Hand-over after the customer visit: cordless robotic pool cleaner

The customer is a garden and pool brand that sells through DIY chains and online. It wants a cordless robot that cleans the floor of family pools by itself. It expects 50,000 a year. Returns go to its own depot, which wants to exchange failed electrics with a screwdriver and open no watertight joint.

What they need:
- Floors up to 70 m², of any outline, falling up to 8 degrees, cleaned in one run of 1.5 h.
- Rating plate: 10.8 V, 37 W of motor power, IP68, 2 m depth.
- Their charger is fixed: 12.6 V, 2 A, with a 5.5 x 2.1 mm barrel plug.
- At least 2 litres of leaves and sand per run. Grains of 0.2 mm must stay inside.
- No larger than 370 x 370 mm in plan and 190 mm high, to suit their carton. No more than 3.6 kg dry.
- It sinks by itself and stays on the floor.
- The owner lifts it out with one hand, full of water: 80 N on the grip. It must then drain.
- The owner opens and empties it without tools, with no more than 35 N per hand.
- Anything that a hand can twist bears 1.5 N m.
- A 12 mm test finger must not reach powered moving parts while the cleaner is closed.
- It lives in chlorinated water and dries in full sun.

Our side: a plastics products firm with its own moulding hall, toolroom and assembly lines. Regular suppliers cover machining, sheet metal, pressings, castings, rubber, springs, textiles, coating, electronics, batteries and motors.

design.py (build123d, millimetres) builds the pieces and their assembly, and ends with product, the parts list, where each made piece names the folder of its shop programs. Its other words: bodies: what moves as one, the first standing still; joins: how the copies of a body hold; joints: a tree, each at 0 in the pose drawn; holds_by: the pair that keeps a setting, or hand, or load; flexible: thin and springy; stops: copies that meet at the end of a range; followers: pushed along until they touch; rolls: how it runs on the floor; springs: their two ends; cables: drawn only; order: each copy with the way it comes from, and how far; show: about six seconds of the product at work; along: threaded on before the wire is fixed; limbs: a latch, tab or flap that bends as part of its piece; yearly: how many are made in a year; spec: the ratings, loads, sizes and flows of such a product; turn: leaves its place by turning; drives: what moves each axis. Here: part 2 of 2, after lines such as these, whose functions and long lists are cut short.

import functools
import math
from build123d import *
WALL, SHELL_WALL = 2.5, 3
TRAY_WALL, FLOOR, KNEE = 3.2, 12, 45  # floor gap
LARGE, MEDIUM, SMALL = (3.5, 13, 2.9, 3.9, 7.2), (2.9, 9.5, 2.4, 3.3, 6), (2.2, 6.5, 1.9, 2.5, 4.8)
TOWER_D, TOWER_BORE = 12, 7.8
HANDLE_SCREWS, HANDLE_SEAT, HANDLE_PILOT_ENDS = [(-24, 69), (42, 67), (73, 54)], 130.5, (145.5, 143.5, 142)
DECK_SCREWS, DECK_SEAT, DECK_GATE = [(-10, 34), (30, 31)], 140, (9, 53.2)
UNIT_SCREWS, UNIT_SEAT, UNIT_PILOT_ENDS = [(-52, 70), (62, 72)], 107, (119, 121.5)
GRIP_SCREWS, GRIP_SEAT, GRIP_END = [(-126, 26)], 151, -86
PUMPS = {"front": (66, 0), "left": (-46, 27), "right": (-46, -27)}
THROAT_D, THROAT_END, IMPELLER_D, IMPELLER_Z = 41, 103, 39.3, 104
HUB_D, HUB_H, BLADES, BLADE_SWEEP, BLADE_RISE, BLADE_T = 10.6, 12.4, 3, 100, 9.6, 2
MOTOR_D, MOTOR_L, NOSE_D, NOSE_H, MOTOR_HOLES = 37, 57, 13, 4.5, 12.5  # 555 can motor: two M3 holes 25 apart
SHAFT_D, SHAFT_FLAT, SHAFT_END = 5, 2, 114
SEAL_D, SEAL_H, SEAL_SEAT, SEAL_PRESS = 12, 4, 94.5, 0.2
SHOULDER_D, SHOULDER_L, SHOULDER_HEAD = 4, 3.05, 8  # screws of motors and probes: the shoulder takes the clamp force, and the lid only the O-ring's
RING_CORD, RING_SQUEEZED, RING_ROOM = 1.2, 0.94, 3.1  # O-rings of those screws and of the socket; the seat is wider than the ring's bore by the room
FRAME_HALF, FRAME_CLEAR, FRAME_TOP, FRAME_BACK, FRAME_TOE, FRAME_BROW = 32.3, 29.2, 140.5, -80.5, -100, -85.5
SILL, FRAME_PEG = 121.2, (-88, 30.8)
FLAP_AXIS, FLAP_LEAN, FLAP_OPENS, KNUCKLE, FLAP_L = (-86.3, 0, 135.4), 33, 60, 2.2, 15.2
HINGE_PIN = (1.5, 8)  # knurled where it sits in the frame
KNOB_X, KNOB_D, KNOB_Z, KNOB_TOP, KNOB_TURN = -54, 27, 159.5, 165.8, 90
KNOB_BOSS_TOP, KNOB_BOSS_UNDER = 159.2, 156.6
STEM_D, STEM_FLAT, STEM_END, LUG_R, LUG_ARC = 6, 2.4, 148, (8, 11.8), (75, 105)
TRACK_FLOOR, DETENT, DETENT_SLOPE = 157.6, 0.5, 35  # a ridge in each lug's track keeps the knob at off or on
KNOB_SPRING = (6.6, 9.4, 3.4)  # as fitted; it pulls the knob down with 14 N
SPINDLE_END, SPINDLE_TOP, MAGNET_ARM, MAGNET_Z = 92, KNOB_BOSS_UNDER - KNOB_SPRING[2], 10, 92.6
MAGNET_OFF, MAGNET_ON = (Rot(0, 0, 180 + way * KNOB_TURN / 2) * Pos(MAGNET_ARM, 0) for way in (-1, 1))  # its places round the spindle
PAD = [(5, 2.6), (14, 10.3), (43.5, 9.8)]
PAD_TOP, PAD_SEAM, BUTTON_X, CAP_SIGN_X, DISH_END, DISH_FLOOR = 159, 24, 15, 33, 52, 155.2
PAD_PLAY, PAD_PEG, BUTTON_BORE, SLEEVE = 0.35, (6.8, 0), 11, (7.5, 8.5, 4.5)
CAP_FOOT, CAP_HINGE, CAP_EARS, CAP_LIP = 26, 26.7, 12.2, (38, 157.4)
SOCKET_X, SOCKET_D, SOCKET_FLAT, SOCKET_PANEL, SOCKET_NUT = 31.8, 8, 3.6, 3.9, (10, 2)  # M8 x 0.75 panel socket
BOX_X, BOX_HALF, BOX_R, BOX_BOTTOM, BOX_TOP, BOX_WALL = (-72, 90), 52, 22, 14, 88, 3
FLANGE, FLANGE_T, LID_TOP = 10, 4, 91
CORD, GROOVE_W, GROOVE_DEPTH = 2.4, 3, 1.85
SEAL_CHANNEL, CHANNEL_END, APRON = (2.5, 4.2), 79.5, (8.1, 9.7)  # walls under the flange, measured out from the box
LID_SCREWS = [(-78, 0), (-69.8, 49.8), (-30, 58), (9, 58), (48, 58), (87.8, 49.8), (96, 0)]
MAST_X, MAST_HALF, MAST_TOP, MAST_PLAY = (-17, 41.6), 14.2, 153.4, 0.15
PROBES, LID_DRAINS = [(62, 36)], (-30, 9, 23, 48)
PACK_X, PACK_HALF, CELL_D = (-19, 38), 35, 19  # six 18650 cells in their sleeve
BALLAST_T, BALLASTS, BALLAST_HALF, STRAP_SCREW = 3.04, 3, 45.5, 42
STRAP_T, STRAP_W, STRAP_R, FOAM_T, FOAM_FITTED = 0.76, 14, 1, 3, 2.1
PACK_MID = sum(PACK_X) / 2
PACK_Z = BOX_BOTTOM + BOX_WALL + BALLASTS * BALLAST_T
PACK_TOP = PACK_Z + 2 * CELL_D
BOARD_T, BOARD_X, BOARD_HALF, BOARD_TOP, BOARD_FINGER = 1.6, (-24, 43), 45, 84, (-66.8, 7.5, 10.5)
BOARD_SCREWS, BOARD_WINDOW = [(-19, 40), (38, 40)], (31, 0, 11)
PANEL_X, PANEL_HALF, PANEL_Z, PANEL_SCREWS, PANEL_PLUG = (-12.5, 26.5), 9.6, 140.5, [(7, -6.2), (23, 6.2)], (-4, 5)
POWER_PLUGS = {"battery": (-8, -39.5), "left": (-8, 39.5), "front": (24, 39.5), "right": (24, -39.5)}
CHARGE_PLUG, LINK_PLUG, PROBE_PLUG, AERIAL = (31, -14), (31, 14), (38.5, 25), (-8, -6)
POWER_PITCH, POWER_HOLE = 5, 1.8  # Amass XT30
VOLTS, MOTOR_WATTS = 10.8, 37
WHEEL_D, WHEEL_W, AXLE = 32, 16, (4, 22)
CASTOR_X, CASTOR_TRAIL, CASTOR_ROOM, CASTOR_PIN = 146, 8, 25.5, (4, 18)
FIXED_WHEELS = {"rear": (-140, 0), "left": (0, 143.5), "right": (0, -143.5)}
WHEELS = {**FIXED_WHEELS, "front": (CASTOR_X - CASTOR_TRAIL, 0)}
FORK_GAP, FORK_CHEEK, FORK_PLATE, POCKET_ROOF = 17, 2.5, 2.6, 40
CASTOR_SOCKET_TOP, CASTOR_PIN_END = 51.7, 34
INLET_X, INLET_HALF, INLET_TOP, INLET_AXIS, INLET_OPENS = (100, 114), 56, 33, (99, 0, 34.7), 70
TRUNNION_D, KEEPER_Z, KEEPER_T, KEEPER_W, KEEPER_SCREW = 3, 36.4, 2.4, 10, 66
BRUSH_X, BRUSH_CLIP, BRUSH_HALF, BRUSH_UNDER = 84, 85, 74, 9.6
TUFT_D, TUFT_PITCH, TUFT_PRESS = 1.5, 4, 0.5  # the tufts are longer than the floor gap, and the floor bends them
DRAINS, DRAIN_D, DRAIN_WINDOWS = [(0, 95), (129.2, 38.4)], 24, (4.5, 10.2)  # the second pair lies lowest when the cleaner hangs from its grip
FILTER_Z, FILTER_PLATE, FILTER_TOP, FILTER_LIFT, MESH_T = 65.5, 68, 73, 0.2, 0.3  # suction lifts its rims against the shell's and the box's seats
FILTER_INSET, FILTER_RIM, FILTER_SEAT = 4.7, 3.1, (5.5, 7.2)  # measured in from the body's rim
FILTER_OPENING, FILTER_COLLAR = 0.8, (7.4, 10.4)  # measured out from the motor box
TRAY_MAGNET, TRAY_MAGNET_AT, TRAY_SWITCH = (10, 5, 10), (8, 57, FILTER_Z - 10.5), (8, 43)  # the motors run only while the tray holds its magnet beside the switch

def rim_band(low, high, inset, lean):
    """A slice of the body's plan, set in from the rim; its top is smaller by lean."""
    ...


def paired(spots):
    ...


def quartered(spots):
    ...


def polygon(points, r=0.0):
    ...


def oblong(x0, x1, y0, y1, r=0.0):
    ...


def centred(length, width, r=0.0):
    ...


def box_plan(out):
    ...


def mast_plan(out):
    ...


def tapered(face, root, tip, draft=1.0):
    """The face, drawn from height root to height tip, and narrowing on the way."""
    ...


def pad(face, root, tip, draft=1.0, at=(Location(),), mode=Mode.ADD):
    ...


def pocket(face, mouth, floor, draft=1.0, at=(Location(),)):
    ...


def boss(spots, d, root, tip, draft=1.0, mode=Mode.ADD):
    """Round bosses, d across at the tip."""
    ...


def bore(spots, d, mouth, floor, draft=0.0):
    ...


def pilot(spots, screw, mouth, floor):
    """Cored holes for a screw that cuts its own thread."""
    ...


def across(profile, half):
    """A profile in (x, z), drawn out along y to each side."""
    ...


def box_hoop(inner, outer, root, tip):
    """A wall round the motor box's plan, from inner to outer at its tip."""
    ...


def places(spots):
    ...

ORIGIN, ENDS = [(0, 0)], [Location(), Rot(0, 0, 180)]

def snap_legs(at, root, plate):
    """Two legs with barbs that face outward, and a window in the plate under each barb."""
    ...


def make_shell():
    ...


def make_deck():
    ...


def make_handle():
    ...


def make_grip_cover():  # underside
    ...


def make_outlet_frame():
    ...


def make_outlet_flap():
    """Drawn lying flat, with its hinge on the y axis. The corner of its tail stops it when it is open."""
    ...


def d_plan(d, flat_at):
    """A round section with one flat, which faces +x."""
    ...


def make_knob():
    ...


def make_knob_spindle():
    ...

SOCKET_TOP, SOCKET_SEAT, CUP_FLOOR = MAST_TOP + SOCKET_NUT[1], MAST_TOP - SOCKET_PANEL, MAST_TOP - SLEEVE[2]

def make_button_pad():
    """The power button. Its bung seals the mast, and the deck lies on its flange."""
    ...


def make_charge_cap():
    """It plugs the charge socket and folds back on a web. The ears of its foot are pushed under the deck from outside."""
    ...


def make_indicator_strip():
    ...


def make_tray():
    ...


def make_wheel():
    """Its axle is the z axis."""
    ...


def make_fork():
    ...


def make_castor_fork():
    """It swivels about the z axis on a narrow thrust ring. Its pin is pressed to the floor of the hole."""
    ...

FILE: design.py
@functools.cache
def make_inlet_flap():
    """Its hinge is the y axis. The cam at each end meets the keeper when it is open."""
    half, under, reach = INLET_HALF - 0.4, INLET_TOP - INLET_AXIS[2], INLET_X[1] + 2.5 - INLET_AXIS[0]
    rise = math.tan(math.radians(90 - INLET_OPENS))
    with BuildPart() as flap:
        Cylinder(TRUNNION_D / 2, 2 * INLET_HALF + 8, rotation=(90, 0, 0))
        pad(oblong(1.4, reach, -half, half), 0, under, 0)
        pad(oblong(0, 2, -half, half), 0, -1.2, 0)
        pad(oblong(reach - 1.6, reach, -half, half), 0, 2.4, 0)
        pad(oblong(1, reach - 1, -0.6, 0.6), 0, 1.2, 0, places(paired([(0, 0), (0, 30)])))
        cam = across(polygon([(0, 0), (reach - 1, 0), (reach - 1, 2.4), (2.4 / rise, 2.4)]), 1)
        add([place * cam for place in places(paired([(0, half - 1)]))])
    return flap.part


@functools.cache
def make_flap_keeper():
    """Its screw is at the origin; turned over, it serves the flap's other end."""
    w, end = KEEPER_W / 2, INLET_HALF - KEEPER_SCREW
    with BuildPart() as keeper:
        with BuildSketch() as plan:
            Polygon((-w, end - 3), (0, end - 3), (0, end), (w, end), (w, 5), (-w, 5), align=None)
            fillet(plan.vertices().group_by(Axis.Y)[-1], 3)
            Circle(MEDIUM[3] / 2, mode=Mode.SUBTRACT)
        extrude(amount=KEEPER_T)
    return keeper.part


def bristle_rebate():
    """The strip's back lies in it, shut in by the tray's floor."""
    return tapered(centred(6.4, 2 * BRUSH_HALF + 0.6), FLOOR, FLOOR - 1.2, 0)


@functools.cache
def make_brush_holder():
    with BuildPart() as holder:
        pad(centred(13, 2 * BRUSH_CLIP + 21, 3), FLOOR, BRUSH_UNDER, 0)
        pad(centred(7, 2 * BRUSH_HALF + 3.4, 1), BRUSH_UNDER, BRUSH_UNDER - 2.8, 0)
        pocket(centred(3.3, 2 * BRUSH_HALF + 0.4), BRUSH_UNDER - 2.8, FLOOR, 0.6)
        add(bristle_rebate(), mode=Mode.SUBTRACT)
        snap_legs([Pos(0, y) * Rot(0, 0, 90) for y in (BRUSH_CLIP, -BRUSH_CLIP)], FLOOR, FLOOR - BRUSH_UNDER)
    return holder.part


@functools.cache
def make_drain_valve():
    """An umbrella under the drain windows: suction shuts it, and it lets the water out when the cleaner is lifted."""
    r, top = DRAIN_D / 2, FLOOR + TRAY_WALL
    with BuildPart() as valve:
        with BuildSketch(Plane.XZ):
            Polygon((0, FLOOR - 1.3), (4, FLOOR - 1.3), (r, FLOOR - 0.6), (r, FLOOR), (2, FLOOR), (2, top), (2.8, top), (2.8, top + 0.6), (1.2, top + 3.5), (1, top + 9), (0, top + 9), align=None)
        revolve(axis=Axis.Z)
    return valve.part


@functools.cache
def make_drain_mesh():
    with BuildPart() as mesh:
        boss(ORIGIN, DRAIN_D, 0, MESH_T, 0)
        bore(ORIGIN, 7, 0, MESH_T)
    return mesh.part


def filter_field(inset, opening, low, high, lean=0.0):
    """The filter's plan: inset from its outer edge, and open round the motor box."""
    draft = math.degrees(math.atan(abs(lean) / (high - low)))
    ends = (high, low) if lean > 0 else (low, high)
    return rim_band(low, high, FILTER_INSET + inset, lean) - tapered(box_plan(opening), *ends, draft)


@functools.cache
def make_filter_mesh():
    with BuildPart() as mesh:
        add(filter_field(1, FILTER_COLLAR[0] + 1, 0, MESH_T))
    return mesh.part


@functools.cache
def make_filter_frame():
    """Its underside is z = 0."""
    spokes = [Pos(PACK_MID, 0) * Rot(0, 0, turn) for turn in range(0, 180, 30)]
    plate, top = FILTER_PLATE - FILTER_Z, FILTER_TOP - FILTER_Z
    with BuildPart() as windows:
        add(filter_field(7, FILTER_COLLAR[1] + 2.5, -0.3, plate + 0.3))
        pocket(centred(400, 6), -1, plate + 1, 0, spokes)
    with BuildPart() as trough:
        add(filter_field(FILTER_RIM + 0.2, FILTER_COLLAR[1], plate, top + 1, -0.15))
        pocket(centred(400, 2.2), plate, top - 1, 1, spokes)
    with BuildPart() as frame:
        add(filter_field(0, FILTER_OPENING, 0, top, 0.15))
        add(trough.part, mode=Mode.SUBTRACT)
        pocket(box_plan(FILTER_COLLAR[0]), top, plate)  # the land for the seal's lip
        add(windows.part, mode=Mode.SUBTRACT)
        add(make_filter_mesh(), mode=Mode.SUBTRACT)
    return frame.part


SEAL_KNEE = (6, FILTER_PLATE + 2.2)


@functools.cache
def make_filter_seal():
    """Its root is squeezed in the channel under the box's flange. Its lip turns in toward the well, so that the pool's pressure holds it on the filter."""
    top, root, (out, knee), tip = BOX_TOP - FLANGE_T, SEAL_CHANNEL[0] + 0.15, SEAL_KNEE, FILTER_PLATE - 0.5
    with BuildPart() as skirt:
        with BuildSketch(Plane.YZ):
            with Locations((BOX_HALF, 0)):
                Polygon((-0.3, top), (-0.3, CHANNEL_END), (0.7, CHANNEL_END - 3), (out - 1.5, knee), (2, tip + 0.6), (2.3, tip), (out, knee - 0.4), (out, knee + 0.4),
                        (root - 0.4, CHANNEL_END - 2.6), (root, CHANNEL_END), (root - 0.2, top), align=None)
        sweep(path=Pos(0, 0, top) * box_plan(0).outer_wire())
    return skirt.part


# ---- Sealed motor unit
@functools.cache
def make_motor_box():
    floor, screws, straps = BOX_BOTTOM + BOX_WALL, paired(LID_SCREWS), paired([(PACK_MID, STRAP_SCREW)])
    with BuildPart() as room:
        pad(box_plan(-BOX_WALL), BOX_TOP, floor)
        fillet(room.edges().group_by(Axis.Z)[0], 1.5)
        pocket(centred(2.2, 120), floor, PACK_Z + 10, 1, places([(PACK_X[0] - 1.3, 0), (PACK_X[1] + 1.3, 0)]))  # battery cradle
        pocket(oblong(BOX_X[0], PACK_X[0] - 1, -1, 1), floor, floor + 6, 1)
        pocket(oblong(PACK_X[1] + 1, BOX_X[1], -1, 1), floor, floor + 6, 1)
        boss(straps, MEDIUM[4], floor, PACK_Z - 0.1, mode=Mode.SUBTRACT)
    with BuildPart() as box:
        pad(box_plan(0), BOX_TOP, BOX_BOTTOM)
        fillet(box.edges().group_by(Axis.Z)[0], 4.5)
        pad(box_plan(FLANGE), BOX_TOP, BOX_TOP - FLANGE_T)
        boss(screws, MEDIUM[4], BOX_TOP - FLANGE_T, BOX_TOP - 10.5)
        add(box_hoop(*SEAL_CHANNEL, BOX_TOP - FLANGE_T, CHANNEL_END))  # it grips the filter seal
        add(box_hoop(*APRON, BOX_TOP - FLANGE_T, FILTER_TOP + FILTER_LIFT))  # it holds the filter's inner rim down
        add(room.part, mode=Mode.SUBTRACT)
        with BuildSketch(Plane.XY.offset(BOX_TOP)):
            add(box_plan(GROOVE_W / 2))
            add(box_plan(-GROOVE_W / 2), mode=Mode.SUBTRACT)
        extrude(amount=-GROOVE_DEPTH, mode=Mode.SUBTRACT)
        pilot(screws, MEDIUM, BOX_TOP, BOX_TOP - 8.5)
        pilot(straps, MEDIUM, PACK_Z, floor - 0.5)
    return box.part


@functools.cache
def make_lid_gasket():
    with BuildPart() as gasket:
        with BuildSketch(Plane.YZ):
            with Locations((BOX_HALF, 0)):
                Circle(CORD / 2)
        sweep(path=box_plan(0).outer_wire())
    return gasket.part


MOTOR_SCREWS = [(x + side * MOTOR_HOLES, y) for x, y in PUMPS.values() for side in (1, -1)]


@functools.cache
def make_box_lid():
    pumps, ears, roof = list(PUMPS.values()), paired(UNIT_SCREWS), MAST_TOP - 2.4
    socket, button, sealed = [(SOCKET_X, 0)], [(BUTTON_X, 0)], MOTOR_SCREWS + paired(PROBES)
    with BuildPart() as lid:
        with BuildSketch(Plane.XY.offset(BOX_TOP)):
            add(box_plan(FLANGE))
            for x, y in UNIT_SCREWS:
                with Locations((x, 0)):
                    SlotCenterToCenter(2 * y, 17, rotation=90)
        extrude(amount=LID_TOP - BOX_TOP)
        pad(box_plan(1), LID_TOP, LID_TOP + 5)  # stiffening wall over the gasket
        pocket(box_plan(-0.8), LID_TOP + 5, LID_TOP)
        pocket(centred(4, 4), LID_TOP + 5, LID_TOP, 1, places(paired([(x, BOX_HALF) for x in LID_DRAINS])))  # no puddle stays to bridge the water probes
        pad(centred(1.9, 2 * BOX_HALF), LID_TOP, LID_TOP + 5, 1, places([(-10, 0), (12, 0), (34, 0)]))
        for x, y in UNIT_SCREWS:
            pad(oblong(x - 1, x + 1, BOX_HALF - 0.5, y), LID_TOP, LID_TOP + 10, 1, [Location(), Pos(2 * x, 0) * Rot(0, 0, 180)])
        pad(box_plan(-BOX_WALL - 0.3), BOX_TOP, BOX_TOP - 2.5, 3)  # spigot in the box's mouth
        pocket(box_plan(-BOX_WALL - 1.9), BOX_TOP - 2.5, BOX_TOP, 0)
        boss(ears, TOWER_D, LID_TOP, UNIT_SEAT)
        bore(ears, TOWER_BORE, BOX_TOP, UNIT_SEAT - WALL, 1)
        bore(ears, LARGE[3] + 0.5, UNIT_SEAT - WALL, UNIT_SEAT)
        pad(mast_plan(0), LID_TOP, MAST_TOP)  # the mast brings button, lamps and socket up to the deck
        pocket(mast_plan(-2.35), BOX_TOP, roof)
        boss(socket, 13.6, roof, SOCKET_SEAT)
        boss(button, BUTTON_BORE + 4.6, roof, CUP_FLOOR - 1.4)
        boss(PANEL_SCREWS, SMALL[4], roof, PANEL_Z + BOARD_T)
        pocket(d_plan(SOCKET_D + 0.2, SOCKET_FLAT + 0.1), MAST_TOP, SOCKET_SEAT, 0, places(socket))
        bore(socket, SOCKET_D + 0.2, SOCKET_SEAT, SOCKET_SEAT + RING_CORD + 0.3)
        bore(socket, SOCKET_D + RING_ROOM, SOCKET_SEAT, SOCKET_SEAT + RING_SQUEEZED)
        bore(button, BUTTON_BORE, MAST_TOP, CUP_FLOOR, 0.55)  # cup for the button's bung
        bore(button, BUTTON_BORE, MAST_TOP, MAST_TOP - 0.5, 35)
        bore(button, 5.5, CUP_FLOOR, CUP_FLOOR - 1.4)
        bore([PAD_PEG], 1.8, MAST_TOP, MAST_TOP - 1.2)
        pilot(PANEL_SCREWS, SMALL, PANEL_Z + BOARD_T, roof)
        boss(paired(BOARD_SCREWS), SMALL[4], BOX_TOP, BOARD_TOP)
        pilot(paired(BOARD_SCREWS), SMALL, BOARD_TOP, BOARD_TOP + SMALL[1] - 1)
        boss(pumps, 16.2, LID_TOP, SEAL_SEAT + 2 * SEAL_H + 0.5)
        bore(pumps, NOSE_D + 0.06, BOX_TOP, BOX_TOP + NOSE_H + 0.3, 0.52)
        bore(pumps, SHAFT_D + 0.8, BOX_TOP, SEAL_SEAT)
        bore(pumps, SEAL_D - 0.07, SEAL_SEAT + 2 * SEAL_H + 0.5, SEAL_SEAT, 0.52)  # the least draft, about the nominal size at mid depth
        bore(pumps, SEAL_D, SEAL_SEAT + 2 * SEAL_H + 0.5, SEAL_SEAT + 2 * SEAL_H - 0.3, 25)
        bore(sealed, SHOULDER_D + 0.3, BOX_TOP, LID_TOP)
        bore(sealed, SHOULDER_D + RING_ROOM, LID_TOP, BOX_TOP + SHOULDER_L - RING_SQUEEZED)
        bore(paired(LID_SCREWS), MEDIUM[3], BOX_TOP, LID_TOP)
    return lid.part


def helical(start, end, r0, r1, low, high):
    """A strip wound on the blades' left-handed helix between two angles; low and high are measured from the helix."""
    turns = [start + (end - start) * k / 8 for k in range(9)]
    return Solid.make_loft([Pos(0, 0, BLADE_RISE * turn / BLADE_SWEEP) * Rot(0, 0, -turn) * Wire.make_polygon([(r0, 0, low), (r1, 0, low), (r1, 0, high), (r0, 0, high)]) for turn in turns])


@functools.cache
def make_impeller():
    with BuildPart() as impeller:
        blade = helical(0, BLADE_SWEEP, HUB_D / 2 - 1, IMPELLER_D / 2, 0.4, 0.4 + BLADE_T)
        root = helical(0, BLADE_SWEEP, HUB_D / 2 - 1.5, HUB_D, -16, 0.4 + BLADE_T / 2) & Solid.make_cone(HUB_D / 2 + 0.2, HUB_D / 2 + 0.33, HUB_H)
        boss(ORIGIN, HUB_D, 0, HUB_H, 0.55)
        with PolarLocations(0, BLADES):
            add([blade, root])  # under each blade the hub's draft runs the other way
        pocket(d_plan(SHAFT_D + 0.22, SHAFT_FLAT + 0.11), 0, SHAFT_END - IMPELLER_Z, 0.52)
        bore(ORIGIN, SHAFT_D + 0.1, 0, 0.5, 40)
        bore(ORIGIN, 2.8, SHAFT_END - IMPELLER_Z, HUB_H)
    return impeller.part


@functools.cache
def make_ballast_plate():
    with BuildPart() as plate:
        with BuildSketch():
            RectangleRounded(PACK_X[1] - PACK_X[0] - 0.4, 2 * BALLAST_HALF, 3)
            with Locations(*paired([(0, STRAP_SCREW + 3)])):
                SlotCenterToCenter(6, 7, rotation=90, mode=Mode.SUBTRACT)
        extrude(amount=BALLAST_T)
    return plate.part


STRAP_LEG, STRAP_H, STRAP_END = PACK_HALF + 0.3 + STRAP_T / 2, 2 * CELL_D + FOAM_FITTED, STRAP_SCREW + 4.5


@functools.cache
def make_battery_strap():
    mid = STRAP_T / 2
    with BuildPart() as strap:
        with BuildSketch(Plane.YZ):
            with BuildLine():
                FilletPolyline((-STRAP_END, mid), (-STRAP_LEG, mid), (-STRAP_LEG, STRAP_H + mid), (STRAP_LEG, STRAP_H + mid), (STRAP_LEG, mid), (STRAP_END, mid), radius=STRAP_R + mid)
            trace(line_width=STRAP_T)
        extrude(amount=STRAP_W / 2, both=True)
        bore(paired([(0, STRAP_SCREW)]), MEDIUM[3], 0, STRAP_T)
    return strap.part


@functools.cache
def make_foam_pad():
    with BuildPart() as foam:
        pad(centred(STRAP_W, 2 * PACK_HALF - 6, 2), 0, FOAM_T, 0)
    return foam.part


def board_corners():
    (x0, x1), (tip, neck, head) = BOARD_X, BOARD_FINGER
    half = [(x1, BOARD_HALF), (x0, BOARD_HALF), (x0, neck), (KNOB_X + 2, neck), (KNOB_X - 4, head), (tip, head)]
    return half + [(x, -y) for x, y in half[::-1]]


@functools.cache
def make_main_board():
    """Its parts face down in the cleaner; the finger carries the knob's Hall switch."""
    with BuildPart() as board:
        pad(polygon(board_corners(), 2), 0, BOARD_T, 0)
        bore(paired(BOARD_SCREWS), SMALL[3], 0, BOARD_T)
        bore([BOARD_WINDOW[:2]], BOARD_WINDOW[2], 0, BOARD_T)
        bore([(x + side * POWER_PITCH / 2, y) for x, y in POWER_PLUGS.values() for side in (1, -1)], POWER_HOLE, 0, BOARD_T)
    return board.part


@functools.cache
def make_panel_board():
    with BuildPart() as board:
        pad(oblong(*PANEL_X, -PANEL_HALF, PANEL_HALF, 2), 0, BOARD_T, 0)
        bore(PANEL_SCREWS, SMALL[3], 0, BOARD_T)
    return board.part


# ---- Bought parts
def make_pan_screw(d, length, head, height, point):
    with BuildPart() as screw:
        with BuildSketch(Plane.XZ):
            Polygon((0, -length), (max(d / 2 - point, 0.1 * d), -length), (d / 2, point - length), (d / 2, 0), (head / 2, 0), (head / 2, 0.5 * height), (0.32 * head, height), (0, height), align=None)
        revolve(axis=Axis.Z)
        pocket(centred(0.5 * head, 0.12 * head), height, 0.35 * height, 0, [Location(), Rot(0, 0, 90)])
    return screw.part


def make_tapping_screw(size):
    d, length = size[:2]
    return make_pan_screw(d, length, round(1.9 * d, 1), 0.83 * d, 0.8 * d)


def make_ring(hole, d, h, edge=0.0):
    with BuildPart() as ring:
        boss(ORIGIN, d, 0, h, 0)
        if edge:
            chamfer(ring.edges().filter_by(GeomType.CIRCLE), edge)
        if hole:
            bore(ORIGIN, hole, 0, h)
    return ring.part


def make_o_ring(hole):
    with BuildPart() as ring:
        Torus((hole + RING_CORD) / 2, RING_CORD / 2)
    return ring.part


def make_shoulder_screw(thread):
    with BuildPart() as screw:
        boss(ORIGIN, SHOULDER_HEAD, 0, 2.2, 0)
        chamfer(screw.edges().group_by(Axis.Z)[-1], 0.4)
        boss(ORIGIN, SHOULDER_D, 0, -SHOULDER_L, 0)
        boss(ORIGIN, 3, -SHOULDER_L, -SHOULDER_L - thread, 0)
        with BuildSketch(Plane.XY.offset(2.2)):
            RegularPolygon(1, 6, major_radius=False)
        extrude(amount=-1.6, mode=Mode.SUBTRACT)
    return screw.part


def make_castor_pin():
    d, length = CASTOR_PIN
    with BuildPart() as pin:
        boss(ORIGIN, d, 0, length, 0)
        chamfer(pin.edges().group_by(Axis.Z)[0], 0.3)
        boss(ORIGIN, d + 3, length, length + 1.2, 0)
    return pin.part


def make_socket_nut():
    with BuildPart() as nut:
        with BuildSketch():
            RegularPolygon(SOCKET_NUT[0] / 2, 6, major_radius=False, rotation=30)
            Circle(SOCKET_D / 2, mode=Mode.SUBTRACT)
        extrude(amount=SOCKET_NUT[1])
    return nut.part


def make_lock_nut():
    with BuildPart() as nut:
        with BuildSketch():
            RegularPolygon(2.75, 6, major_radius=False)
        extrude(amount=2.4)
        boss(ORIGIN, 4.6, 2.4, 4, 10)
        bore(ORIGIN, 3, 0, 4)
    return nut.part


def make_ring_terminal():
    with BuildPart() as lug:
        boss(ORIGIN, 5.6, 0, 0.6, 0)
        pad(oblong(-10, 0, -1.4, 1.4), 0, 0.6, 0)
        pad(oblong(-10, -6, -1.4, 1.4), 0, 2.4, 0)
        bore(ORIGIN, 3.2, 0, 0.6)
    return lug.part


TERMINAL_Y, TERMINAL_L = 13, 5


def make_motor_case():
    """Its mounting face is z = 0."""
    with BuildPart() as case:
        boss(ORIGIN, MOTOR_D, 0, -MOTOR_L, 0)
        fillet(case.edges().filter_by(GeomType.CIRCLE), 1.2)
        boss(ORIGIN, NOSE_D, 0, NOSE_H, 0)
        boss(ORIGIN, NOSE_D, -MOTOR_L, -MOTOR_L - 3.5, 0)
        pad(centred(3.8, 0.6), -MOTOR_L, -MOTOR_L - TERMINAL_L, 0, places(paired([(0, TERMINAL_Y)])))
        bore(ORIGIN, SHAFT_D + 0.04, NOSE_H, -MOTOR_L - 2)
        bore(ORIGIN, 23.4, -7, -MOTOR_L + 12)
        bore([(MOTOR_HOLES, 0), (-MOTOR_HOLES, 0)], 3, 0, -6)
    return case.part


def make_motor_rotor():
    end = SHAFT_END - BOX_TOP
    with BuildPart() as rotor:
        boss(ORIGIN, SHAFT_D, -MOTOR_L - 1.8, end, 0)
        chamfer(rotor.edges().group_by(Axis.Z)[-1], 0.3)
        boss(ORIGIN, 22.4, -8.5, -MOTOR_L + 13.5, 0)
        pocket(oblong(SHAFT_FLAT, 4, -3, 3), end, IMPELLER_Z - BOX_TOP - 0.3, 0)
        bore(ORIGIN, 2.5, end, end - 8)
    return rotor.part


def make_shaft_seal():
    r, lip = (SEAL_D + SEAL_PRESS) / 2, SHAFT_D / 2
    with BuildPart() as seal:
        with BuildSketch(Plane.XZ):
            Polygon((lip + 0.4, 0), (r - 0.3, 0), (r, 0.5), (r, SEAL_H), (r - 1.2, SEAL_H), (r - 1.2, 1.2), (lip + 1.2, 1.2), (lip + 1.2, 3.4), (lip + 0.3, 3.4), (lip - 0.15, 2.6), (lip + 0.4, 1.2), align=None)
        revolve(axis=Axis.Z)
    return seal.part


def make_battery():
    with BuildPart() as pack:
        with BuildSketch(Plane.XZ):
            with Locations((0, CELL_D)):
                with GridLocations(CELL_D, CELL_D, 3, 2):
                    Circle(CELL_D / 2)
                RectangleRounded(3 * CELL_D - 1.6, 2 * CELL_D - 1.6, CELL_D / 2 - 0.5)
        extrude(amount=PACK_HALF, both=True)
    return pack.part


def make_charge_socket():
    """Takes a 5.5 x 2.1 barrel plug. It is fitted from behind; the panel's outer face is z = 0."""
    with BuildPart() as socket:
        pad(d_plan(SOCKET_D, SOCKET_FLAT), SOCKET_NUT[1], RING_CORD - SOCKET_PANEL, 0)
        boss(ORIGIN, SOCKET_D, RING_CORD - SOCKET_PANEL, -11, 0)
        boss(ORIGIN, 12, -SOCKET_PANEL, -SOCKET_PANEL - 1.5, 0)
        pad(centred(2, 0.5), -11, -15, 0, places(paired([(0, 2)])))
        bore(ORIGIN, 5.6, 2, -8)
        boss(ORIGIN, 2, -8, 0.5, 0)
    return socket.part


XT30, XH, PH2, PH5 = (10.2, 5.2, 17), (7.4, 5.8, 9.8), (5.9, 4.5, 8), (11.9, 4.5, 8)  # sockets, each one solid with its plug


def make_connector(size):
    length, width, height = size
    with BuildPart() as connector:
        pad(centred(length, width), 0, -0.6 * height, 0)
        pad(centred(length - 0.8, width - 1.2), 0, -height, 0)
        pad(oblong(-1.2, 1.2, 0, width / 2), 0, -0.9 * height, 0)
    return connector.part


def make_bristle_strip():
    with BuildPart() as strip:
        pad(centred(6, 2 * BRUSH_HALF), FLOOR - 0.2, FLOOR - 1.2, 0)
        pad(centred(3, 2 * BRUSH_HALF), FLOOR - 1.2, BRUSH_UNDER - 3, 0)
        boss([(0, y) for y in range(2 - BRUSH_HALF, BRUSH_HALF, TUFT_PITCH)], TUFT_D, BRUSH_UNDER - 3, -TUFT_PRESS, 0)
    return strip.part


def make_desiccant():
    with BuildPart() as sachet:
        pad(centred(16, 24, 3), 0, 6, 12)
    return sachet.part


def make_tray_magnet():
    length, width, height = TRAY_MAGNET
    with BuildPart() as magnet:
        pad(centred(length, width), 0, height, 0)
    return magnet.part


def make_tray_switch():
    """A Hall switch at the end of its legs, which run through a spacer."""
    with BuildPart() as switch:
        pad(centred(5, 3.4), 0, -12, 0)
        pad(centred(4, 1.5), -12, -15, 0)
    return switch.part


# ---- Where the copies sit
FLIP = Rot(180, 0, 0)
OUTLET_FLAPS = [end * Pos(FLAP_AXIS) * Rot(0, FLAP_LEAN - 90, 0) for end in ENDS]
OUTLET_PINS = [end * Pos(FLAP_AXIS) * Rot(90 * side, 0, 0) * Pos(0, 0, FRAME_HALF - HINGE_PIN[1]) for end in ENDS for side in (1, -1)]
KEEPERS = [end * Pos(INLET_AXIS[0], side * KEEPER_SCREW, KEEPER_Z + KEEPER_T / 2) * Rot(90 - 90 * side, 0, 0) * Pos(0, 0, -KEEPER_T / 2) for end in ENDS for side in (1, -1)]
LUG_T, BOARD_UNDER, HEAD_SEAT = 0.6, BOARD_TOP - BOARD_T, BOX_TOP + SHOULDER_L
MOTOR_THREAD, PROBE_THREAD = 5, 6


def upright(spots, z):
    return [Pos(x, y, z) for x, y in spots]


def inverted(spots, z):
    return [Pos(x, y, z) * FLIP for x, y in spots]


if __name__ == "__main__":
    pumps, knob_at, pack_at = list(PUMPS.values()), [(KNOB_X, 0)], [(PACK_MID, 0)]
    large, medium, small = (make_tapping_screw(size) for size in (LARGE, MEDIUM, SMALL))
    m3, probe = (make_shoulder_screw(thread) for thread in (MOTOR_THREAD, PROBE_THREAD))
    m25, nut, lug = make_pan_screw(2.5, 8, 5, 2.1, 0.3), make_lock_nut(), make_ring_terminal()
    case, rotor, seal, bristles, power_plug = make_motor_case(), make_motor_rotor(), make_shaft_seal(), make_bristle_strip(), make_connector(XT30)
    o_ring, axle, hinge_pin = make_o_ring(SHOULDER_D), make_ring(0, *AXLE, 0.3), make_ring(0, *HINGE_PIN, 0.15)
    assembly = Compound(children=[
        Location() * make_tray(),  # Tray-1
        Location() * make_shell(),  # Shell-1
        Location() * make_deck(),  # Deck-1
        Location() * make_handle(),  # Handle-1
        Location() * make_grip_cover(),  # Grip cover-1
        Location() * make_button_pad(),  # Button pad-1
        Pos(BUTTON_X, 0, CUP_FLOOR) * make_ring(*SLEEVE),  # Seal sleeve-1
        Location() * make_charge_cap(),  # Charge cap-1

        Location() * make_indicator_strip(),  # Indicator strip-1
        Pos(KNOB_X, 0) * make_knob(),  # Knob-1
        Pos(KNOB_X, 0) * make_knob_spindle(),  # Knob spindle-1
        Pos(KNOB_X, 0, SPINDLE_TOP) * make_ring(*KNOB_SPRING),  # Wave spring-1
        Pos(KNOB_X, 0, MAGNET_Z) * MAGNET_OFF * make_ring(0, 6, 3, 0.15),  # Magnet-1
        Pos(KNOB_X, 0, STEM_END - 1.6) * FLIP * small,  # Knob screw-1
        *[end * make_outlet_frame() for end in ENDS],  # Outlet frame
        *[place * make_outlet_flap() for place in OUTLET_FLAPS],  # Outlet flap
        *[place * hinge_pin for place in OUTLET_PINS],  # Hinge pin
        *[place * large for place in inverted(paired(DECK_SCREWS), DECK_SEAT - WALL)],  # Deck screw
        *[place * large for place in inverted(paired(HANDLE_SCREWS), HANDLE_SEAT - WALL)],  # Handle screw
        *[place * large for place in inverted(paired(UNIT_SCREWS), UNIT_SEAT - WALL)],  # Unit screw
        *[place * small for place in inverted(paired(GRIP_SCREWS), GRIP_SEAT - 1.4)],  # Grip screw
        Location() * make_motor_box(),  # Motor box-1
        Location() * make_box_lid(),  # Box lid-1
        Pos(0, 0, BOX_TOP - GROOVE_DEPTH / 2) * make_lid_gasket(),  # Lid gasket-1
        *[place * medium for place in upright(paired(LID_SCREWS), LID_TOP)],  # Lid screw
        *[place * case for place in upright(pumps, BOX_TOP)],  # Pump motor
        *[place * rotor for place in upright(pumps, BOX_TOP)],  # Motor rotor
        *[place * seal for k in range(2) for place in upright(pumps, SEAL_SEAT + k * SEAL_H)],  # Shaft seal
        *[place * o_ring for place in upright(MOTOR_SCREWS + paired(PROBES), HEAD_SEAT - RING_SQUEEZED / 2)],  # Screw O-ring
        *[place * m3 for place in upright(MOTOR_SCREWS, HEAD_SEAT)],  # Motor screw
        *[place * make_impeller() for place in upright(pumps, IMPELLER_Z)],  # Impeller
        *[place * m25 for place in upright(pumps, IMPELLER_Z + HUB_H)],  # Impeller screw
        *[place * probe for place in upright(paired(PROBES), HEAD_SEAT)],  # Water probe
        *[place * lug for place in inverted(paired(PROBES), BOX_TOP)],  # Ring terminal
        *[place * nut for place in inverted(paired(PROBES), BOX_TOP - LUG_T)],  # Probe nut
        Pos(SOCKET_X, 0, MAST_TOP) * make_charge_socket(),  # Charge socket-1
        Pos(SOCKET_X, 0, SOCKET_SEAT + RING_SQUEEZED / 2) * make_o_ring(SOCKET_D),  # Socket O-ring-1
        Pos(SOCKET_X, 0, MAST_TOP) * make_socket_nut(),  # Socket nut-1
        Pos(0, 0, PANEL_Z) * make_panel_board(),  # Panel board-1
        Pos(0, 0, BOARD_TOP) * FLIP * make_main_board(),  # Main board-1
        *[place * small for place in inverted(PANEL_SCREWS, PANEL_Z) + inverted(paired(BOARD_SCREWS), BOARD_UNDER)],  # Board screw
        *[place * power_plug for place in upright(POWER_PLUGS.values(), BOARD_UNDER)],  # Power connector
        Pos(*CHARGE_PLUG, BOARD_UNDER) * make_connector(XH),  # Charge connector-1
        Pos(*PROBE_PLUG, BOARD_UNDER) * make_connector(PH2),  # Probe connector-1
        *[place * make_connector(PH5) for place in (Pos(*LINK_PLUG, BOARD_UNDER), Pos(*PANEL_PLUG, PANEL_Z))],  # Panel connector
        Pos(*TRAY_SWITCH, BOARD_UNDER) * make_tray_switch(),  # Tray switch-1
        *[Pos(PACK_MID, 0, PACK_Z - k * BALLAST_T) * make_ballast_plate() for k in range(BALLASTS, 0, -1)],  # Ballast plate
        Pos(PACK_MID, 0, PACK_Z) * make_battery(),  # Battery-1
        Pos(PACK_MID, 0, PACK_TOP + FOAM_FITTED - FOAM_T) * make_foam_pad(),  # Foam pad-1
        Pos(PACK_MID, 0, PACK_Z) * make_battery_strap(),  # Battery strap-1
        *[place * medium for place in upright(paired([(PACK_MID, STRAP_SCREW)]), PACK_Z + STRAP_T)],  # Strap screw
        Pos(60, -30, BOX_BOTTOM + BOX_WALL) * make_desiccant(),  # Desiccant-1
        Pos(0, 0, FILTER_Z) * make_filter_frame(),  # Filter frame-1
        Pos(0, 0, FILTER_Z) * make_filter_mesh(),  # Filter mesh-1
        Location() * make_filter_seal(),  # Filter seal-1
        *[place * make_fork() for place in places(FIXED_WHEELS.values())],  # Wheel fork
        Pos(CASTOR_X, 0) * make_castor_fork(),  # Castor fork-1
        Pos(CASTOR_X, 0, CASTOR_PIN_END) * make_castor_pin(),  # Castor pin-1
        *[place * Rot(90, 0, 0) * make_wheel() for place in upright(WHEELS.values(), WHEEL_D / 2)],  # Wheel
        *[place * Rot(90, 0, 0) * Pos(0, 0, -AXLE[1] / 2) * axle for place in upright(WHEELS.values(), WHEEL_D / 2)],  # Axle pin
        *[end * Pos(INLET_AXIS) * make_inlet_flap() for end in ENDS],  # Inlet flap
        *[place * make_flap_keeper() for place in KEEPERS],  # Flap keeper
        *[place * medium for place in upright(quartered([(INLET_AXIS[0], KEEPER_SCREW)]), KEEPER_Z + KEEPER_T)],  # Keeper screw
        *[end * Pos(BRUSH_X, 0) * make_brush_holder() for end in ENDS],  # Brush holder
        *[end * Pos(BRUSH_X, 0) * bristles for end in ENDS],  # Bristle strip
        *[place * make_drain_valve() for place in places(paired(DRAINS))],  # Drain valve
        *[place * make_drain_mesh() for place in upright(paired(DRAINS), FLOOR + TRAY_WALL)],  # Drain mesh
        Pos(*TRAY_MAGNET_AT) * make_tray_magnet(),  # Tray magnet-1
    ])


def copies(name, first, last=None):
    return [f"{name}-{k}" for k in (range(first, last + 1) if last else range(1, first + 1))]


def made(name, material, finish, **more):
    return {name: {"folder": name.lower().replace(" ", "_"), "material": material, "finish": finish, **more}}


def tapping(size):
    return {"bought": f"TAPPING {size[0]}x{size[1]}", "material": "stainless steel 316"}


def shoulder_screw(thread):
    return {"bought": f"low-head socket shoulder screw {SHOULDER_D}x3, M3x{thread}, head {SHOULDER_HEAD}, with nylon locking patch", "finish": "stainless steel", **STAINLESS, "grams": 1.3,
            "threads": [{"male": True, "d": 3, "pitch": 0.5, "from": [0, 0, -SHOULDER_L], "to": [0, 0, -SHOULDER_L - thread]}]}


def put(names, way=None, travel=20):
    return {"put": [names] if isinstance(names, str) else names, **({"from": way, "travel": travel} if way else {})}


def lead(d, colour, *points):
    """A wire through these points; it leaves and enters along its first and last leg."""
    ways = [Vector(points[min(k + 1, len(points) - 1)]) - Vector(points[max(k - 1, 0)]) for k in range(len(points))]
    return {"d": d, "finish": f"{colour} plastic", "through": [["hull", list(p), [round(v, 3) for v in way.normalized()]] for p, way in zip(points, ways)]}


def plug_pin(spot, size, dx):
    """The last two points of a wire that rises into a connector of the main board."""
    return [(spot[0] + dx, spot[1], BOARD_UNDER - size[2] - drop) for drop in (2, 0)]


ABOVE, BELOW = [0, 0, 1], [0, 0, -1]
GREY, MID_GREY, SILVER = "#465260 plastic", "#59646f plastic", "#c5d0da paint"
STAINLESS = {"material": "stainless steel 316"}
MOTOR = f"brushed DC motor 555, {VOLTS} V {MOTOR_WATTS} W, 4500 rpm at 0.05 N m, with suppression capacitors and stainless shaft"
TAG_Z = BOX_TOP - MOTOR_L - TERMINAL_L + 1
MOTOR_TAGS = {name: [(x, y + side * TERMINAL_Y, TAG_Z) for side in (1, -1)] for name, (x, y) in PUMPS.items()}
OUTLETS, INLETS = {"rear": 1, "front": -1}, {"front": 1, "rear": -1}

product = {
    "name": "Cordless robotic pool cleaner",
    "yearly": 50000,
    "pieces": {
        **made("Tray", "ASA", "#78828c plastic"), **made("Shell", "ASA", GREY), **made("Deck", "ASA", MID_GREY),
        **made("Handle", "PC-ABS", SILVER), **made("Grip cover", "PC-ABS", SILVER),
        **made("Button pad", "silicone", "black rubber"), **made("Charge cap", "silicone", "black rubber"), **made("Indicator strip", "PC", "#30343a clear plastic"),
        **made("Knob", "ASA", GREY), **made("Knob spindle", "ABS", "black plastic"),
        **made("Outlet frame", "ASA", "black plastic"), **made("Outlet flap", "ASA", "#00dcdc plastic"),
        **made("Motor box", "PC-ABS", "black plastic"), **made("Box lid", "PC", "clear"), **made("Lid gasket", "silicone", "red rubber"),
        **made("Impeller", "PP-GF30", "black plastic"),
        **made("Panel board", "FR4", "green"), **made("Main board", "FR4", "green"),
        **made("Ballast plate", "mild steel S235", "zinc steel"), **made("Battery strap", "galvanised steel DX51D", "zinc steel"), **made("Foam pad", "foam", "black foam"),
        **made("Filter frame", "PP", "black plastic"), **made("Filter seal", "silicone", "black rubber"),
        **made("Filter mesh", "fabric", "white cloth"), **made("Drain mesh", "fabric", "white cloth"),  # woven nylon, 180 micron
        **made("Wheel fork", "ASA", "black plastic"), **made("Castor fork", "ASA", "black plastic"), **made("Wheel", "PP", "black plastic"),
        **made("Inlet flap", "ABS", "#00dcdc plastic"), **made("Flap keeper", "PP", "black plastic"),
        **made("Brush holder", "PP", "black plastic"), **made("Drain valve", "silicone", "black rubber"),
        **{name: tapping(LARGE) for name in ("Deck screw", "Handle screw", "Unit screw")},
        **{name: tapping(MEDIUM) for name in ("Lid screw", "Strap screw", "Keeper screw")},
        **{name: tapping(SMALL) for name in ("Knob screw", "Grip screw", "Board screw")},
        "Impeller screw": {"bought": "ISO7045 M2.5x8", **STAINLESS},  # with a nylon locking patch
        "Motor screw": shoulder_screw(MOTOR_THREAD), "Water probe": shoulder_screw(PROBE_THREAD), "Probe nut": {"bought": "ISO10511 M3", **STAINLESS}, "Magnet": {"bought": "MAGNET 6x3"},
        "Screw O-ring": {"bought": f"ORING {SHOULDER_D}x{RING_CORD}", "material": "rubber EPDM"}, "Socket O-ring": {"bought": f"ORING {SOCKET_D}x{RING_CORD}", "material": "rubber EPDM"},
        "Seal sleeve": {"bought": f"stainless spacer tube {SLEEVE[1]}x{SLEEVE[0]}x{SLEEVE[2]}", "finish": "stainless steel", **STAINLESS, "grams": 0.5},
        "Wave spring": {"bought": "crest-to-crest wave spring 6.6x9.4 with flat ends, free length 6.35, 4.9 N/mm", "finish": "stainless steel", **STAINLESS, "grams": 0.2},
        "Castor pin": {"bought": f"flat-headed end-knurled pin for plastics {CASTOR_PIN[0]}x{CASTOR_PIN[1]}", "finish": "stainless steel", **STAINLESS, "grams": 2.1},
        "Hinge pin": {"bought": f"half-length knurled pin for plastics {HINGE_PIN[0]}x{HINGE_PIN[1]}", "finish": "stainless steel", **STAINLESS, "grams": 0.1},
        "Axle pin": {"bought": f"end-knurled pin for plastics {AXLE[0]}x{AXLE[1]}", "finish": "stainless steel", **STAINLESS, "grams": 2.2},  # the knurls of the pins aren't drawn
        "Pump motor": {"bought": MOTOR, "finish": "zinc steel", "material": "steel", "grams": 140,
                       "threads": [{"male": False, "d": 3, "pitch": 0.5, "from": [x, 0, 0], "to": [x, 0, -6]} for x in (MOTOR_HOLES, -MOTOR_HOLES)]},
        "Motor rotor": {"bought": MOTOR, "finish": "stainless steel", **STAINLESS, "grams": 80,
                        "threads": [{"male": False, "d": 2.5, "pitch": 0.45, "from": [0, 0, SHAFT_END - BOX_TOP], "to": [0, 0, SHAFT_END - BOX_TOP - 8]}]},
        "Shaft seal": {"bought": "radial shaft lip seal 5x12x4, FKM, stainless spring", "finish": "black rubber", "material": "rubber FKM", "grams": 0.8},
        "Battery": {"bought": "lithium-ion battery pack 3S2P 18650, 10.8 V 6.0 Ah, with thermistor and protection board for 12 A lasting, 30 A peak", "finish": "blue plastic", "material": "PVC", "grams": 320},
        "Charge socket": {"bought": "sealed rear-mount DC panel socket 5.5x2.1, M8x0.75, 3 A", "finish": "black plastic", "material": "PBT-GF30", "grams": 3,
                          "threads": [{"male": True, "d": SOCKET_D, "pitch": 0.75, "from": [0, 0, SOCKET_NUT[1]], "to": [0, 0, -2]}]},
        "Socket nut": {"bought": "panel nut M8x0.75, 10 across flats, 2 high", "finish": "stainless steel", **STAINLESS, "grams": 0.6,
                       "threads": [{"male": False, "d": SOCKET_D, "pitch": 0.75, "from": [0, 0, 0], "to": [0, 0, SOCKET_NUT[1]]}]},
        "Ring terminal": {"bought": "crimp ring terminal M3, tinned", "finish": "tin", "material": "copper", "grams": 0.3},
        "Power connector": {"bought": "Amass XT30 board socket with keyed plug, 15 A lasting, 30 A peak", "finish": "yellow plastic", "material": "PA6", "grams": 2},
        "Charge connector": {"bought": "JST XH 2-pin socket with keyed plug, 3 A", "finish": "white plastic", "material": "PA6", "grams": 0.6},
        "Probe connector": {"bought": "JST PH 2-pin socket with keyed plug, 2 A", "finish": "white plastic", "material": "PA6", "grams": 0.3},
        "Panel connector": {"bought": "JST PH 5-pin socket with keyed plug, 2 A", "finish": "white plastic", "material": "PA6", "grams": 0.6},
        "Bristle strip": {"bought": "soft strip brush with T back 6 x 12, tufts of 40 nylon bristles 0.1, cut to 148", "finish": "white plastic", "material": "PA6", "grams": 2.5, "flexible": True},
        "Desiccant": {"bought": "silica gel sachet 2 g, self-adhesive", "finish": "white paper", "material": "card", "grams": 2},
        "Tray magnet": {"bought": "neodymium block magnet 10x10x5, N42, magnetised through the 5", "finish": "zinc steel", "material": "steel", "grams": 3.8},
        "Tray switch": {"bought": "omnipolar Hall switch in TO-92 case, on by 9.5 mT, off below 3 mT, with spacer 12 high", "finish": "black plastic", "material": "PA6", "grams": 0.3},
    },
    "bodies": {
        "hull": ["Tray-1"],
        **{f"{name} pump": [f"Motor rotor-{k}", f"Impeller-{k}", f"Impeller screw-{k}"] for k, name in enumerate(PUMPS, 1)},
        **{f"{name} wheel": [f"Wheel-{k}"] for k, name in enumerate(WHEELS, 1)},
        **{f"{name} outlet flap": [f"Outlet flap-{k}"] for k, name in enumerate(OUTLETS, 1)},
        **{f"{name} inlet flap": [f"Inlet flap-{k}"] for k, name in enumerate(INLETS, 1)},
        "castor": ["Castor fork-1", "Castor pin-1", "Axle pin-4"],
        "knob": ["Knob-1", "Knob spindle-1", "Knob screw-1", "Magnet-1"],
    },
    "joins": [
        ["Shell-1", "Tray-1", "snap"], ["Filter frame-1", "Filter mesh-1", "overmould"],
        ["Indicator strip-1", "Deck-1", "glue"], ["Desiccant-1", "Motor box-1", "glue"], ["Foam pad-1", "Battery strap-1", "glue"], *[[name, "Tray-1", "glue"] for name in copies("Drain mesh", 4)],
        ["Magnet-1", "Knob spindle-1", "glue"], ["Tray magnet-1", "Tray-1", "glue"],  # potted in epoxy, which also covers them
        *[[name, "Tray-1", "snap"] for name in copies("Wheel fork", 3) + copies("Brush holder", 2)],
        *[[name, "Tray-1", "snap"] for name in copies("Drain valve", 4)], ["Charge cap-1", "Deck-1", "snap"],  # rubber studs and ears that are pushed through
        *[[f"Axle pin-{k}", f"Wheel fork-{k}", "press"] for k in range(1, 4)], ["Axle pin-4", "Castor fork-1", "press"], ["Castor pin-1", "Castor fork-1", "press"],
        *[[f"Hinge pin-{k}", f"Outlet frame-{(k + 1) // 2}", "press"] for k in range(1, 5)],
        ["Seal sleeve-1", "Button pad-1", "press"], ["Button pad-1", "Box lid-1", "press"],  # a rubber bung; like every rubber piece it is drawn unsqueezed
        ["Filter seal-1", "Motor box-1", "press"],
        *[[name, "Box lid-1", "press"] for name in copies("Shaft seal", 6)],
        *[[name, "Main board-1", "solder"] for name in copies("Power connector", 4) + ["Charge connector-1", "Probe connector-1", "Panel connector-1", "Tray switch-1"]],
        ["Panel connector-2", "Panel board-1", "solder"],
    ],
    "joints": [
        *[{"name": f"{name} pump", "type": "hinge", "on": "hull", "moves": f"{name} pump", "at": [x, y, IMPELLER_Z], "axis": ABOVE} for name, (x, y) in PUMPS.items()],
        {"name": "castor", "type": "hinge", "on": "hull", "moves": "castor", "at": [CASTOR_X, 0, POCKET_ROOF], "axis": ABOVE},
        *[{"name": f"{name} wheel", "type": "hinge", "on": "hull" if name in FIXED_WHEELS else "castor", "moves": f"{name} wheel", "at": [x, y, WHEEL_D / 2], "axis": [0, 1, 0]} for name, (x, y) in WHEELS.items()],
        *[{"name": f"{name} outlet", "type": "hinge", "on": "hull", "moves": f"{name} outlet flap", "at": [side * FLAP_AXIS[0], 0, FLAP_AXIS[2]], "axis": [0, side, 0], "range": [0, FLAP_OPENS], "holds_by": "load"} for name, side in OUTLETS.items()],
        *[{"name": f"{name} inlet", "type": "hinge", "on": "hull", "moves": f"{name} inlet flap", "at": [side * INLET_AXIS[0], 0, INLET_AXIS[2]], "axis": [0, -side, 0], "range": [0, INLET_OPENS], "holds_by": "load"} for name, side in INLETS.items()],
        {"name": "knob", "type": "turn-slide", "on": "hull", "moves": "knob", "at": [KNOB_X, 0, KNOB_Z], "axis": ABOVE, "range": {"turn": [0, KNOB_TURN], "slide": [0, DETENT + 0.1]}, "holds_by": ["Knob-1", "Deck-1"]},
    ],
    "followers": [{"joint": "knob.slide", "between": ["Knob-1", "Deck-1"], "toward": -1}],  # it rides over the ridges at 0.2 N m
    "springs": [{"copy": "Wave spring-1", "from": ["knob", [KNOB_X, 0, SPINDLE_TOP]], "to": ["hull", [KNOB_X, 0, KNOB_BOSS_UNDER]]}],
    "limbs": [  # the button is a diaphragm that gives 0.7 and has no joint here
        {"name": "charge cap", "of": "Charge cap-1", "box": [[CAP_HINGE, -14, MAST_TOP - 2], [PAD[2][0] + 1, 14, PAD_TOP + 1]], "at": [CAP_HINGE, 0, PAD_TOP - 0.5], "axis": [0, -1, 0], "range": [0, 100]},
    ],
    "stops": [
        *[{"joint": f"{name} outlet", "at": at, "between": [f"Outlet flap-{k}", f"Outlet frame-{k}"]} for k, name in enumerate(OUTLETS, 1) for at in (0, FLAP_OPENS)],
        *[{"joint": f"{name} inlet", "at": 0, "between": [f"Inlet flap-{k}", "Tray-1"]} for k, name in enumerate(INLETS, 1)],
        *[{"joint": f"{name} inlet", "at": INLET_OPENS, "between": [f"Inlet flap-{k}", f"Flap keeper-{2 * k}"]} for k, name in enumerate(INLETS, 1)],
        *[{"joint": "knob.turn", "at": at, "between": ["Knob-1", "Deck-1"]} for at in (0, KNOB_TURN)],
    ],
    "drives": [{"joint": f"{name} pump", "by": [f"Pump motor-{k}", f"Motor rotor-{k}"], "rated": 0.05, "peak": 0.2, "speed": 27000} for k, name in enumerate(PUMPS, 1)],
    "rolls": {"along": [1, 0, 0], "wheels": [[f"{name} wheel", f"Wheel-{k}"] for k, name in enumerate(WHEELS, 1)]},  # the jets push it, and unequal speeds of the rear pumps turn it
    # Rails: VBAT, 10.8 V from the pack, by two 16 AWG wires through J1 and a 30 A fuse; VMOT, from VBAT through the main switch Q5; +3V3, 50 mA, from the regulator U2;
    # charge input, 12.6 V and 2 A, from the socket through J5, a 3 A fuse and the ideal diode U6 with Q4, which leaves the socket's pin dead.
    # Front, left and right motor: from VMOT through a 5 A resettable fuse each, J2 to J4 and six 18 AWG wires, to the low-side transistors Q1 to Q3; the shunts R1 to R3 sense a stall.
    # Each takes 3.4 A at its rating and 12 A stalled; two at most run together. Going back, the front pump runs at its rating, 37 W. Going ahead, each rear pump gives half
    # that thrust at 3200 rpm, with 15 W. The mean is 34 W, which nine tenths of the pack's 65 Wh give for 1.7 h. In a turn the inner pump keeps 1500 rpm, so that no water runs back through it.
    # Knob: Hall switch U3, on the board; the magnet lies over it when the knob is at on. Tray: Hall switch U7, on a spacer, beside the tray's magnet. Q5 feeds the motors only while both are on. Motor heat: thermistors R28 and R29, on the board.
    # Wall and tilt: accelerometer U4. Remote: receiver U5 and the aerial wire in the mast. Water probes: J6, by two 26 AWG wires. Button and lamps: J7, by five 26 AWG wires to the panel board.
    "cables": [
        *[lead(2.3, colour, (27, -PACK_HALF, 38 - dz), (27.6, -37.5, 38 - dz), (36, -42, 38 - dz), (56, -40, 38 - dz), (71 + dz, -34, 48), (58, -41, 58 + dz), (36, -45.3, 58 + dz), (12, -45.3, 57.5 + dz), (-1 - dz, -43, 56 + dz),
               *plug_pin(POWER_PLUGS["battery"], XT30, side * POWER_PITCH / 2)) for colour, dz, side in (("red", -1.3, -1), ("black", 1.3, 1))],  # a loop of 140, so that the lid lifts off and the plug can be reached
        lead(1.9, "red", MOTOR_TAGS["front"][0], (63, 26, 28), (50, 39, 40), (35, 39.5, 53), *plug_pin(POWER_PLUGS["front"], XT30, 2.5)),
        lead(1.9, "black", MOTOR_TAGS["front"][1], (53, -9, 27), (45, 4, 27.5), (44.5, 22, 33), (42, 37, 42), (30, 42, 50), *plug_pin(POWER_PLUGS["front"], XT30, -2.5)),
        lead(1.9, "red", MOTOR_TAGS["left"][0], (-33, 42, 29), (-23, 44, 38), (-11, 43, 50), *plug_pin(POWER_PLUGS["left"], XT30, 2.5)),
        lead(1.9, "black", MOTOR_TAGS["left"][1], (-33, 16, 27), (-24.5, 26, 31), (-23.5, 36, 42), (-15, 39, 52), *plug_pin(POWER_PLUGS["left"], XT30, -2.5)),
        lead(1.9, "black", MOTOR_TAGS["right"][1], (-33, -42, 29), (-22, -44, 40), (0, -44, 44), (22, -43, 50), *plug_pin(POWER_PLUGS["right"], XT30, 2.5)),
        lead(1.9, "red", MOTOR_TAGS["right"][0], (-33, -16, 27), (-24.5, -26, 31), (-22, -38, 42), (0, -40, 45), (18, -39.5, 51), *plug_pin(POWER_PLUGS["right"], XT30, -2.5)),
        *[lead(1.3, colour, (SOCKET_X, 2 * side, MAST_TOP - 15), (SOCKET_X, side, 120), (31 + 1.3 * side, -2, 90), (31 + 1.3 * side, -2, 75), (31 + 1.3 * side, -8, 68), *plug_pin(CHARGE_PLUG, XH, 1.3 * side))
          for colour, side in (("red", -1), ("black", 1))],
        *[lead(0.9, "grey", *((PANEL_PLUG[0] + 2 * k, PANEL_PLUG[1], z) for z in (PANEL_Z - PH5[2], 128)), (14 + 1.5 * k, 4, 108), (30 + k, 2.5, 88), (31 + k, 2.5, 74), (31 + 1.5 * k, 8, 69), *plug_pin(LINK_PLUG, PH5, 2 * k))
          for k in range(-2, 3)],
        lead(1, "yellow", (PROBES[0][0] - 10, PROBES[0][1], BOX_TOP - 1.4), (47.5, 36, 83), (46.5, 34, 73), (43.5, 29, 67.5), *plug_pin(PROBE_PLUG, PH2, 1)),
        lead(1, "yellow", (PROBES[0][0] - 10, -PROBES[0][1], BOX_TOP - 1.4), (47.5, -35, 83), (45, -24, 73), (43, 0, 68), (40, 18, 66.5), *plug_pin(PROBE_PLUG, PH2, -1)),
        lead(1, "white", (*AERIAL, BOARD_TOP), (*AERIAL, 100), (*AERIAL, PANEL_Z - 6)),  # a quarter wave for 433 MHz, wound as a helix; its end is free
    ],
    "order": [
        {"group": "panel", "steps": [put("Panel board-1"), put("Panel connector-2", BELOW)]},
        {"group": "controller", "steps": [put("Main board-1"), put(copies("Power connector", 4) + ["Charge connector-1", "Probe connector-1", "Panel connector-1", "Tray switch-1"], BELOW)]},
        {"group": "lid", "steps": [
            put("Box lid-1"), put(copies("Shaft seal", 3), ABOVE), put(copies("Shaft seal", 4, 6), ABOVE), put("Socket O-ring-1", BELOW, 70), put("Charge socket-1", BELOW, 70), put("Socket nut-1", ABOVE),
            put(copies("Screw O-ring", 8), ABOVE), put(copies("Water probe", 2), ABOVE), put(copies("Ring terminal", 2), BELOW), put(copies("Probe nut", 2), BELOW),
            put("@panel", BELOW, 70), put(copies("Board screw", 2), BELOW, 70), put("@controller", BELOW), put(copies("Board screw", 3, 6), BELOW),
            *[put([f"Pump motor-{k}", f"Motor rotor-{k}"], BELOW, 60) for k in (1, 2, 3)], put(copies("Motor screw", 6), ABOVE)]},
        {"group": "strap", "steps": [put("Battery strap-1"), put("Foam pad-1", BELOW, 50)]},
        {"group": "pad", "steps": [put("Button pad-1"), put("Seal sleeve-1", BELOW)]},
        {"group": "unit", "steps": [
            put("Motor box-1"), put("Filter seal-1", BELOW, 80), *[put(name, ABOVE, 80) for name in ["Desiccant-1", *copies("Ballast plate", BALLASTS), "Battery-1", "@strap"]],
            put(copies("Strap screw", 2), ABOVE, 80), put("Lid gasket-1", ABOVE), put("@lid", ABOVE, 70), put(copies("Lid screw", 12), ABOVE),
            put("@pad", ABOVE), put(copies("Impeller", 3), ABOVE), put(copies("Impeller screw", 3), ABOVE)]},  # the closed unit, with all its seals, is then tested for leaks in a pressure chamber
        *[{"group": f"{name} outlet", "steps": [put(f"Outlet frame-{k}"), put(f"Outlet flap-{k}", ABOVE, 30), put(f"Hinge pin-{2 * k - 1}", [0, -side, 0]), put(f"Hinge pin-{2 * k}", [0, side, 0])]}
          for k, (name, side) in enumerate(OUTLETS.items(), 1)],
        {"group": "deck", "steps": [put("Deck-1"), put("Indicator strip-1", BELOW, 45)]},
        {"group": "handle", "steps": [put("Handle-1"), put("Grip cover-1", BELOW, 30), put(copies("Grip screw", 2), BELOW)]},
        {"group": "spindle", "steps": [put("Knob spindle-1"), put("Magnet-1", BELOW)]},
        {"group": "top", "steps": [
            put("Shell-1"), *[put(f"@{name} outlet", ABOVE, 30) for name in OUTLETS], put("@deck", ABOVE, 40), put(copies("Deck screw", 4), BELOW, 100),
            put("@handle", ABOVE, 40), put(copies("Handle screw", 6), BELOW, 100), put("Knob-1", ABOVE), put("Wave spring-1", BELOW, 110),
            put("@spindle", BELOW, 110), put("Knob screw-1", BELOW, 110), put("@unit", BELOW, 110), put(copies("Unit screw", 4), BELOW, 110), put("Charge cap-1", ABOVE)]},
        *[{"group": f"{name} wheel", "steps": [put(f"Wheel fork-{k}" if name in FIXED_WHEELS else "Castor fork-1"), put(f"Wheel-{k}", BELOW, 30), put(f"Axle pin-{k}", [0, 1, 0])]} for k, name in enumerate(WHEELS, 1)],
        *[{"group": f"brush {k}", "steps": [put(f"Brush holder-{k}"), put(f"Bristle strip-{k}", ABOVE)]} for k in (1, 2)],
        {"group": "filter", "steps": [put("Filter mesh-1"), put("Filter frame-1", ABOVE)]},  # the frame is moulded onto the mesh
        put("Tray-1"), put(copies("Drain mesh", 4), ABOVE, 60), put("Tray magnet-1", ABOVE, 60), *[put(f"@{name} wheel", BELOW, 50) for name in WHEELS], put("Castor pin-1", ABOVE, 40),
        *[put(f"@brush {k}", BELOW) for k in (1, 2)], put(copies("Drain valve", 4), BELOW),
        put(copies("Inlet flap", 2), ABOVE, 50), put(copies("Flap keeper", 4), ABOVE, 50), put(copies("Keeper screw", 4), ABOVE, 50),
        put("@filter", ABOVE), put("@top", ABOVE, 70),
    ],
    "show": [
        {"move": {"knob.turn": KNOB_TURN}, "light": True, "seconds": 0.7},
        {"move": {"left pump": 720, "right pump": 720, "rear outlet": FLAP_OPENS, "front inlet": INLET_OPENS, "rear inlet": INLET_OPENS}, "seconds": 0.7},
        {"move": {"left pump": 2700, "right pump": 2700, "roll": 300}, "seconds": 1.6, "steady": True},
        {"move": {"front pump": 720, "rear outlet": 0, "front outlet": FLAP_OPENS, "castor": 180}, "seconds": 0.7},
        {"move": {"front pump": 3600, "roll": 0}, "seconds": 1.6, "steady": True},
        {"move": {"front outlet": 0, "front inlet": 0, "rear inlet": 0, "knob.turn": 0}, "seconds": 0.7},
    ],
    "spec": {
        "size": [320.8, 324, 165.8], "grams": 3270, "volts": VOLTS, "watts": 37, "run_hours": 1.5, "ip": 68, "depth_m": 2,
        "loads": [{"on": "Handle-1", "newtons": 80, "way": ABOVE, "at": [-126, 0, 159]}, {"joint": "knob.turn", "newton_metres": 1.5}],  # lifted out full of water; a hand's full turn
        "flows": [{"of": "water", "in": [side * 107, 0, FLOOR + 2], "out": [-side * 97, 5, SILL + 2], "open": {f"{inlet} inlet": INLET_OPENS, f"{outlet} outlet": FLAP_OPENS}}
                  for side, inlet, outlet in ((1, "front", "rear"), (-1, "rear", "front"))],
    },
}
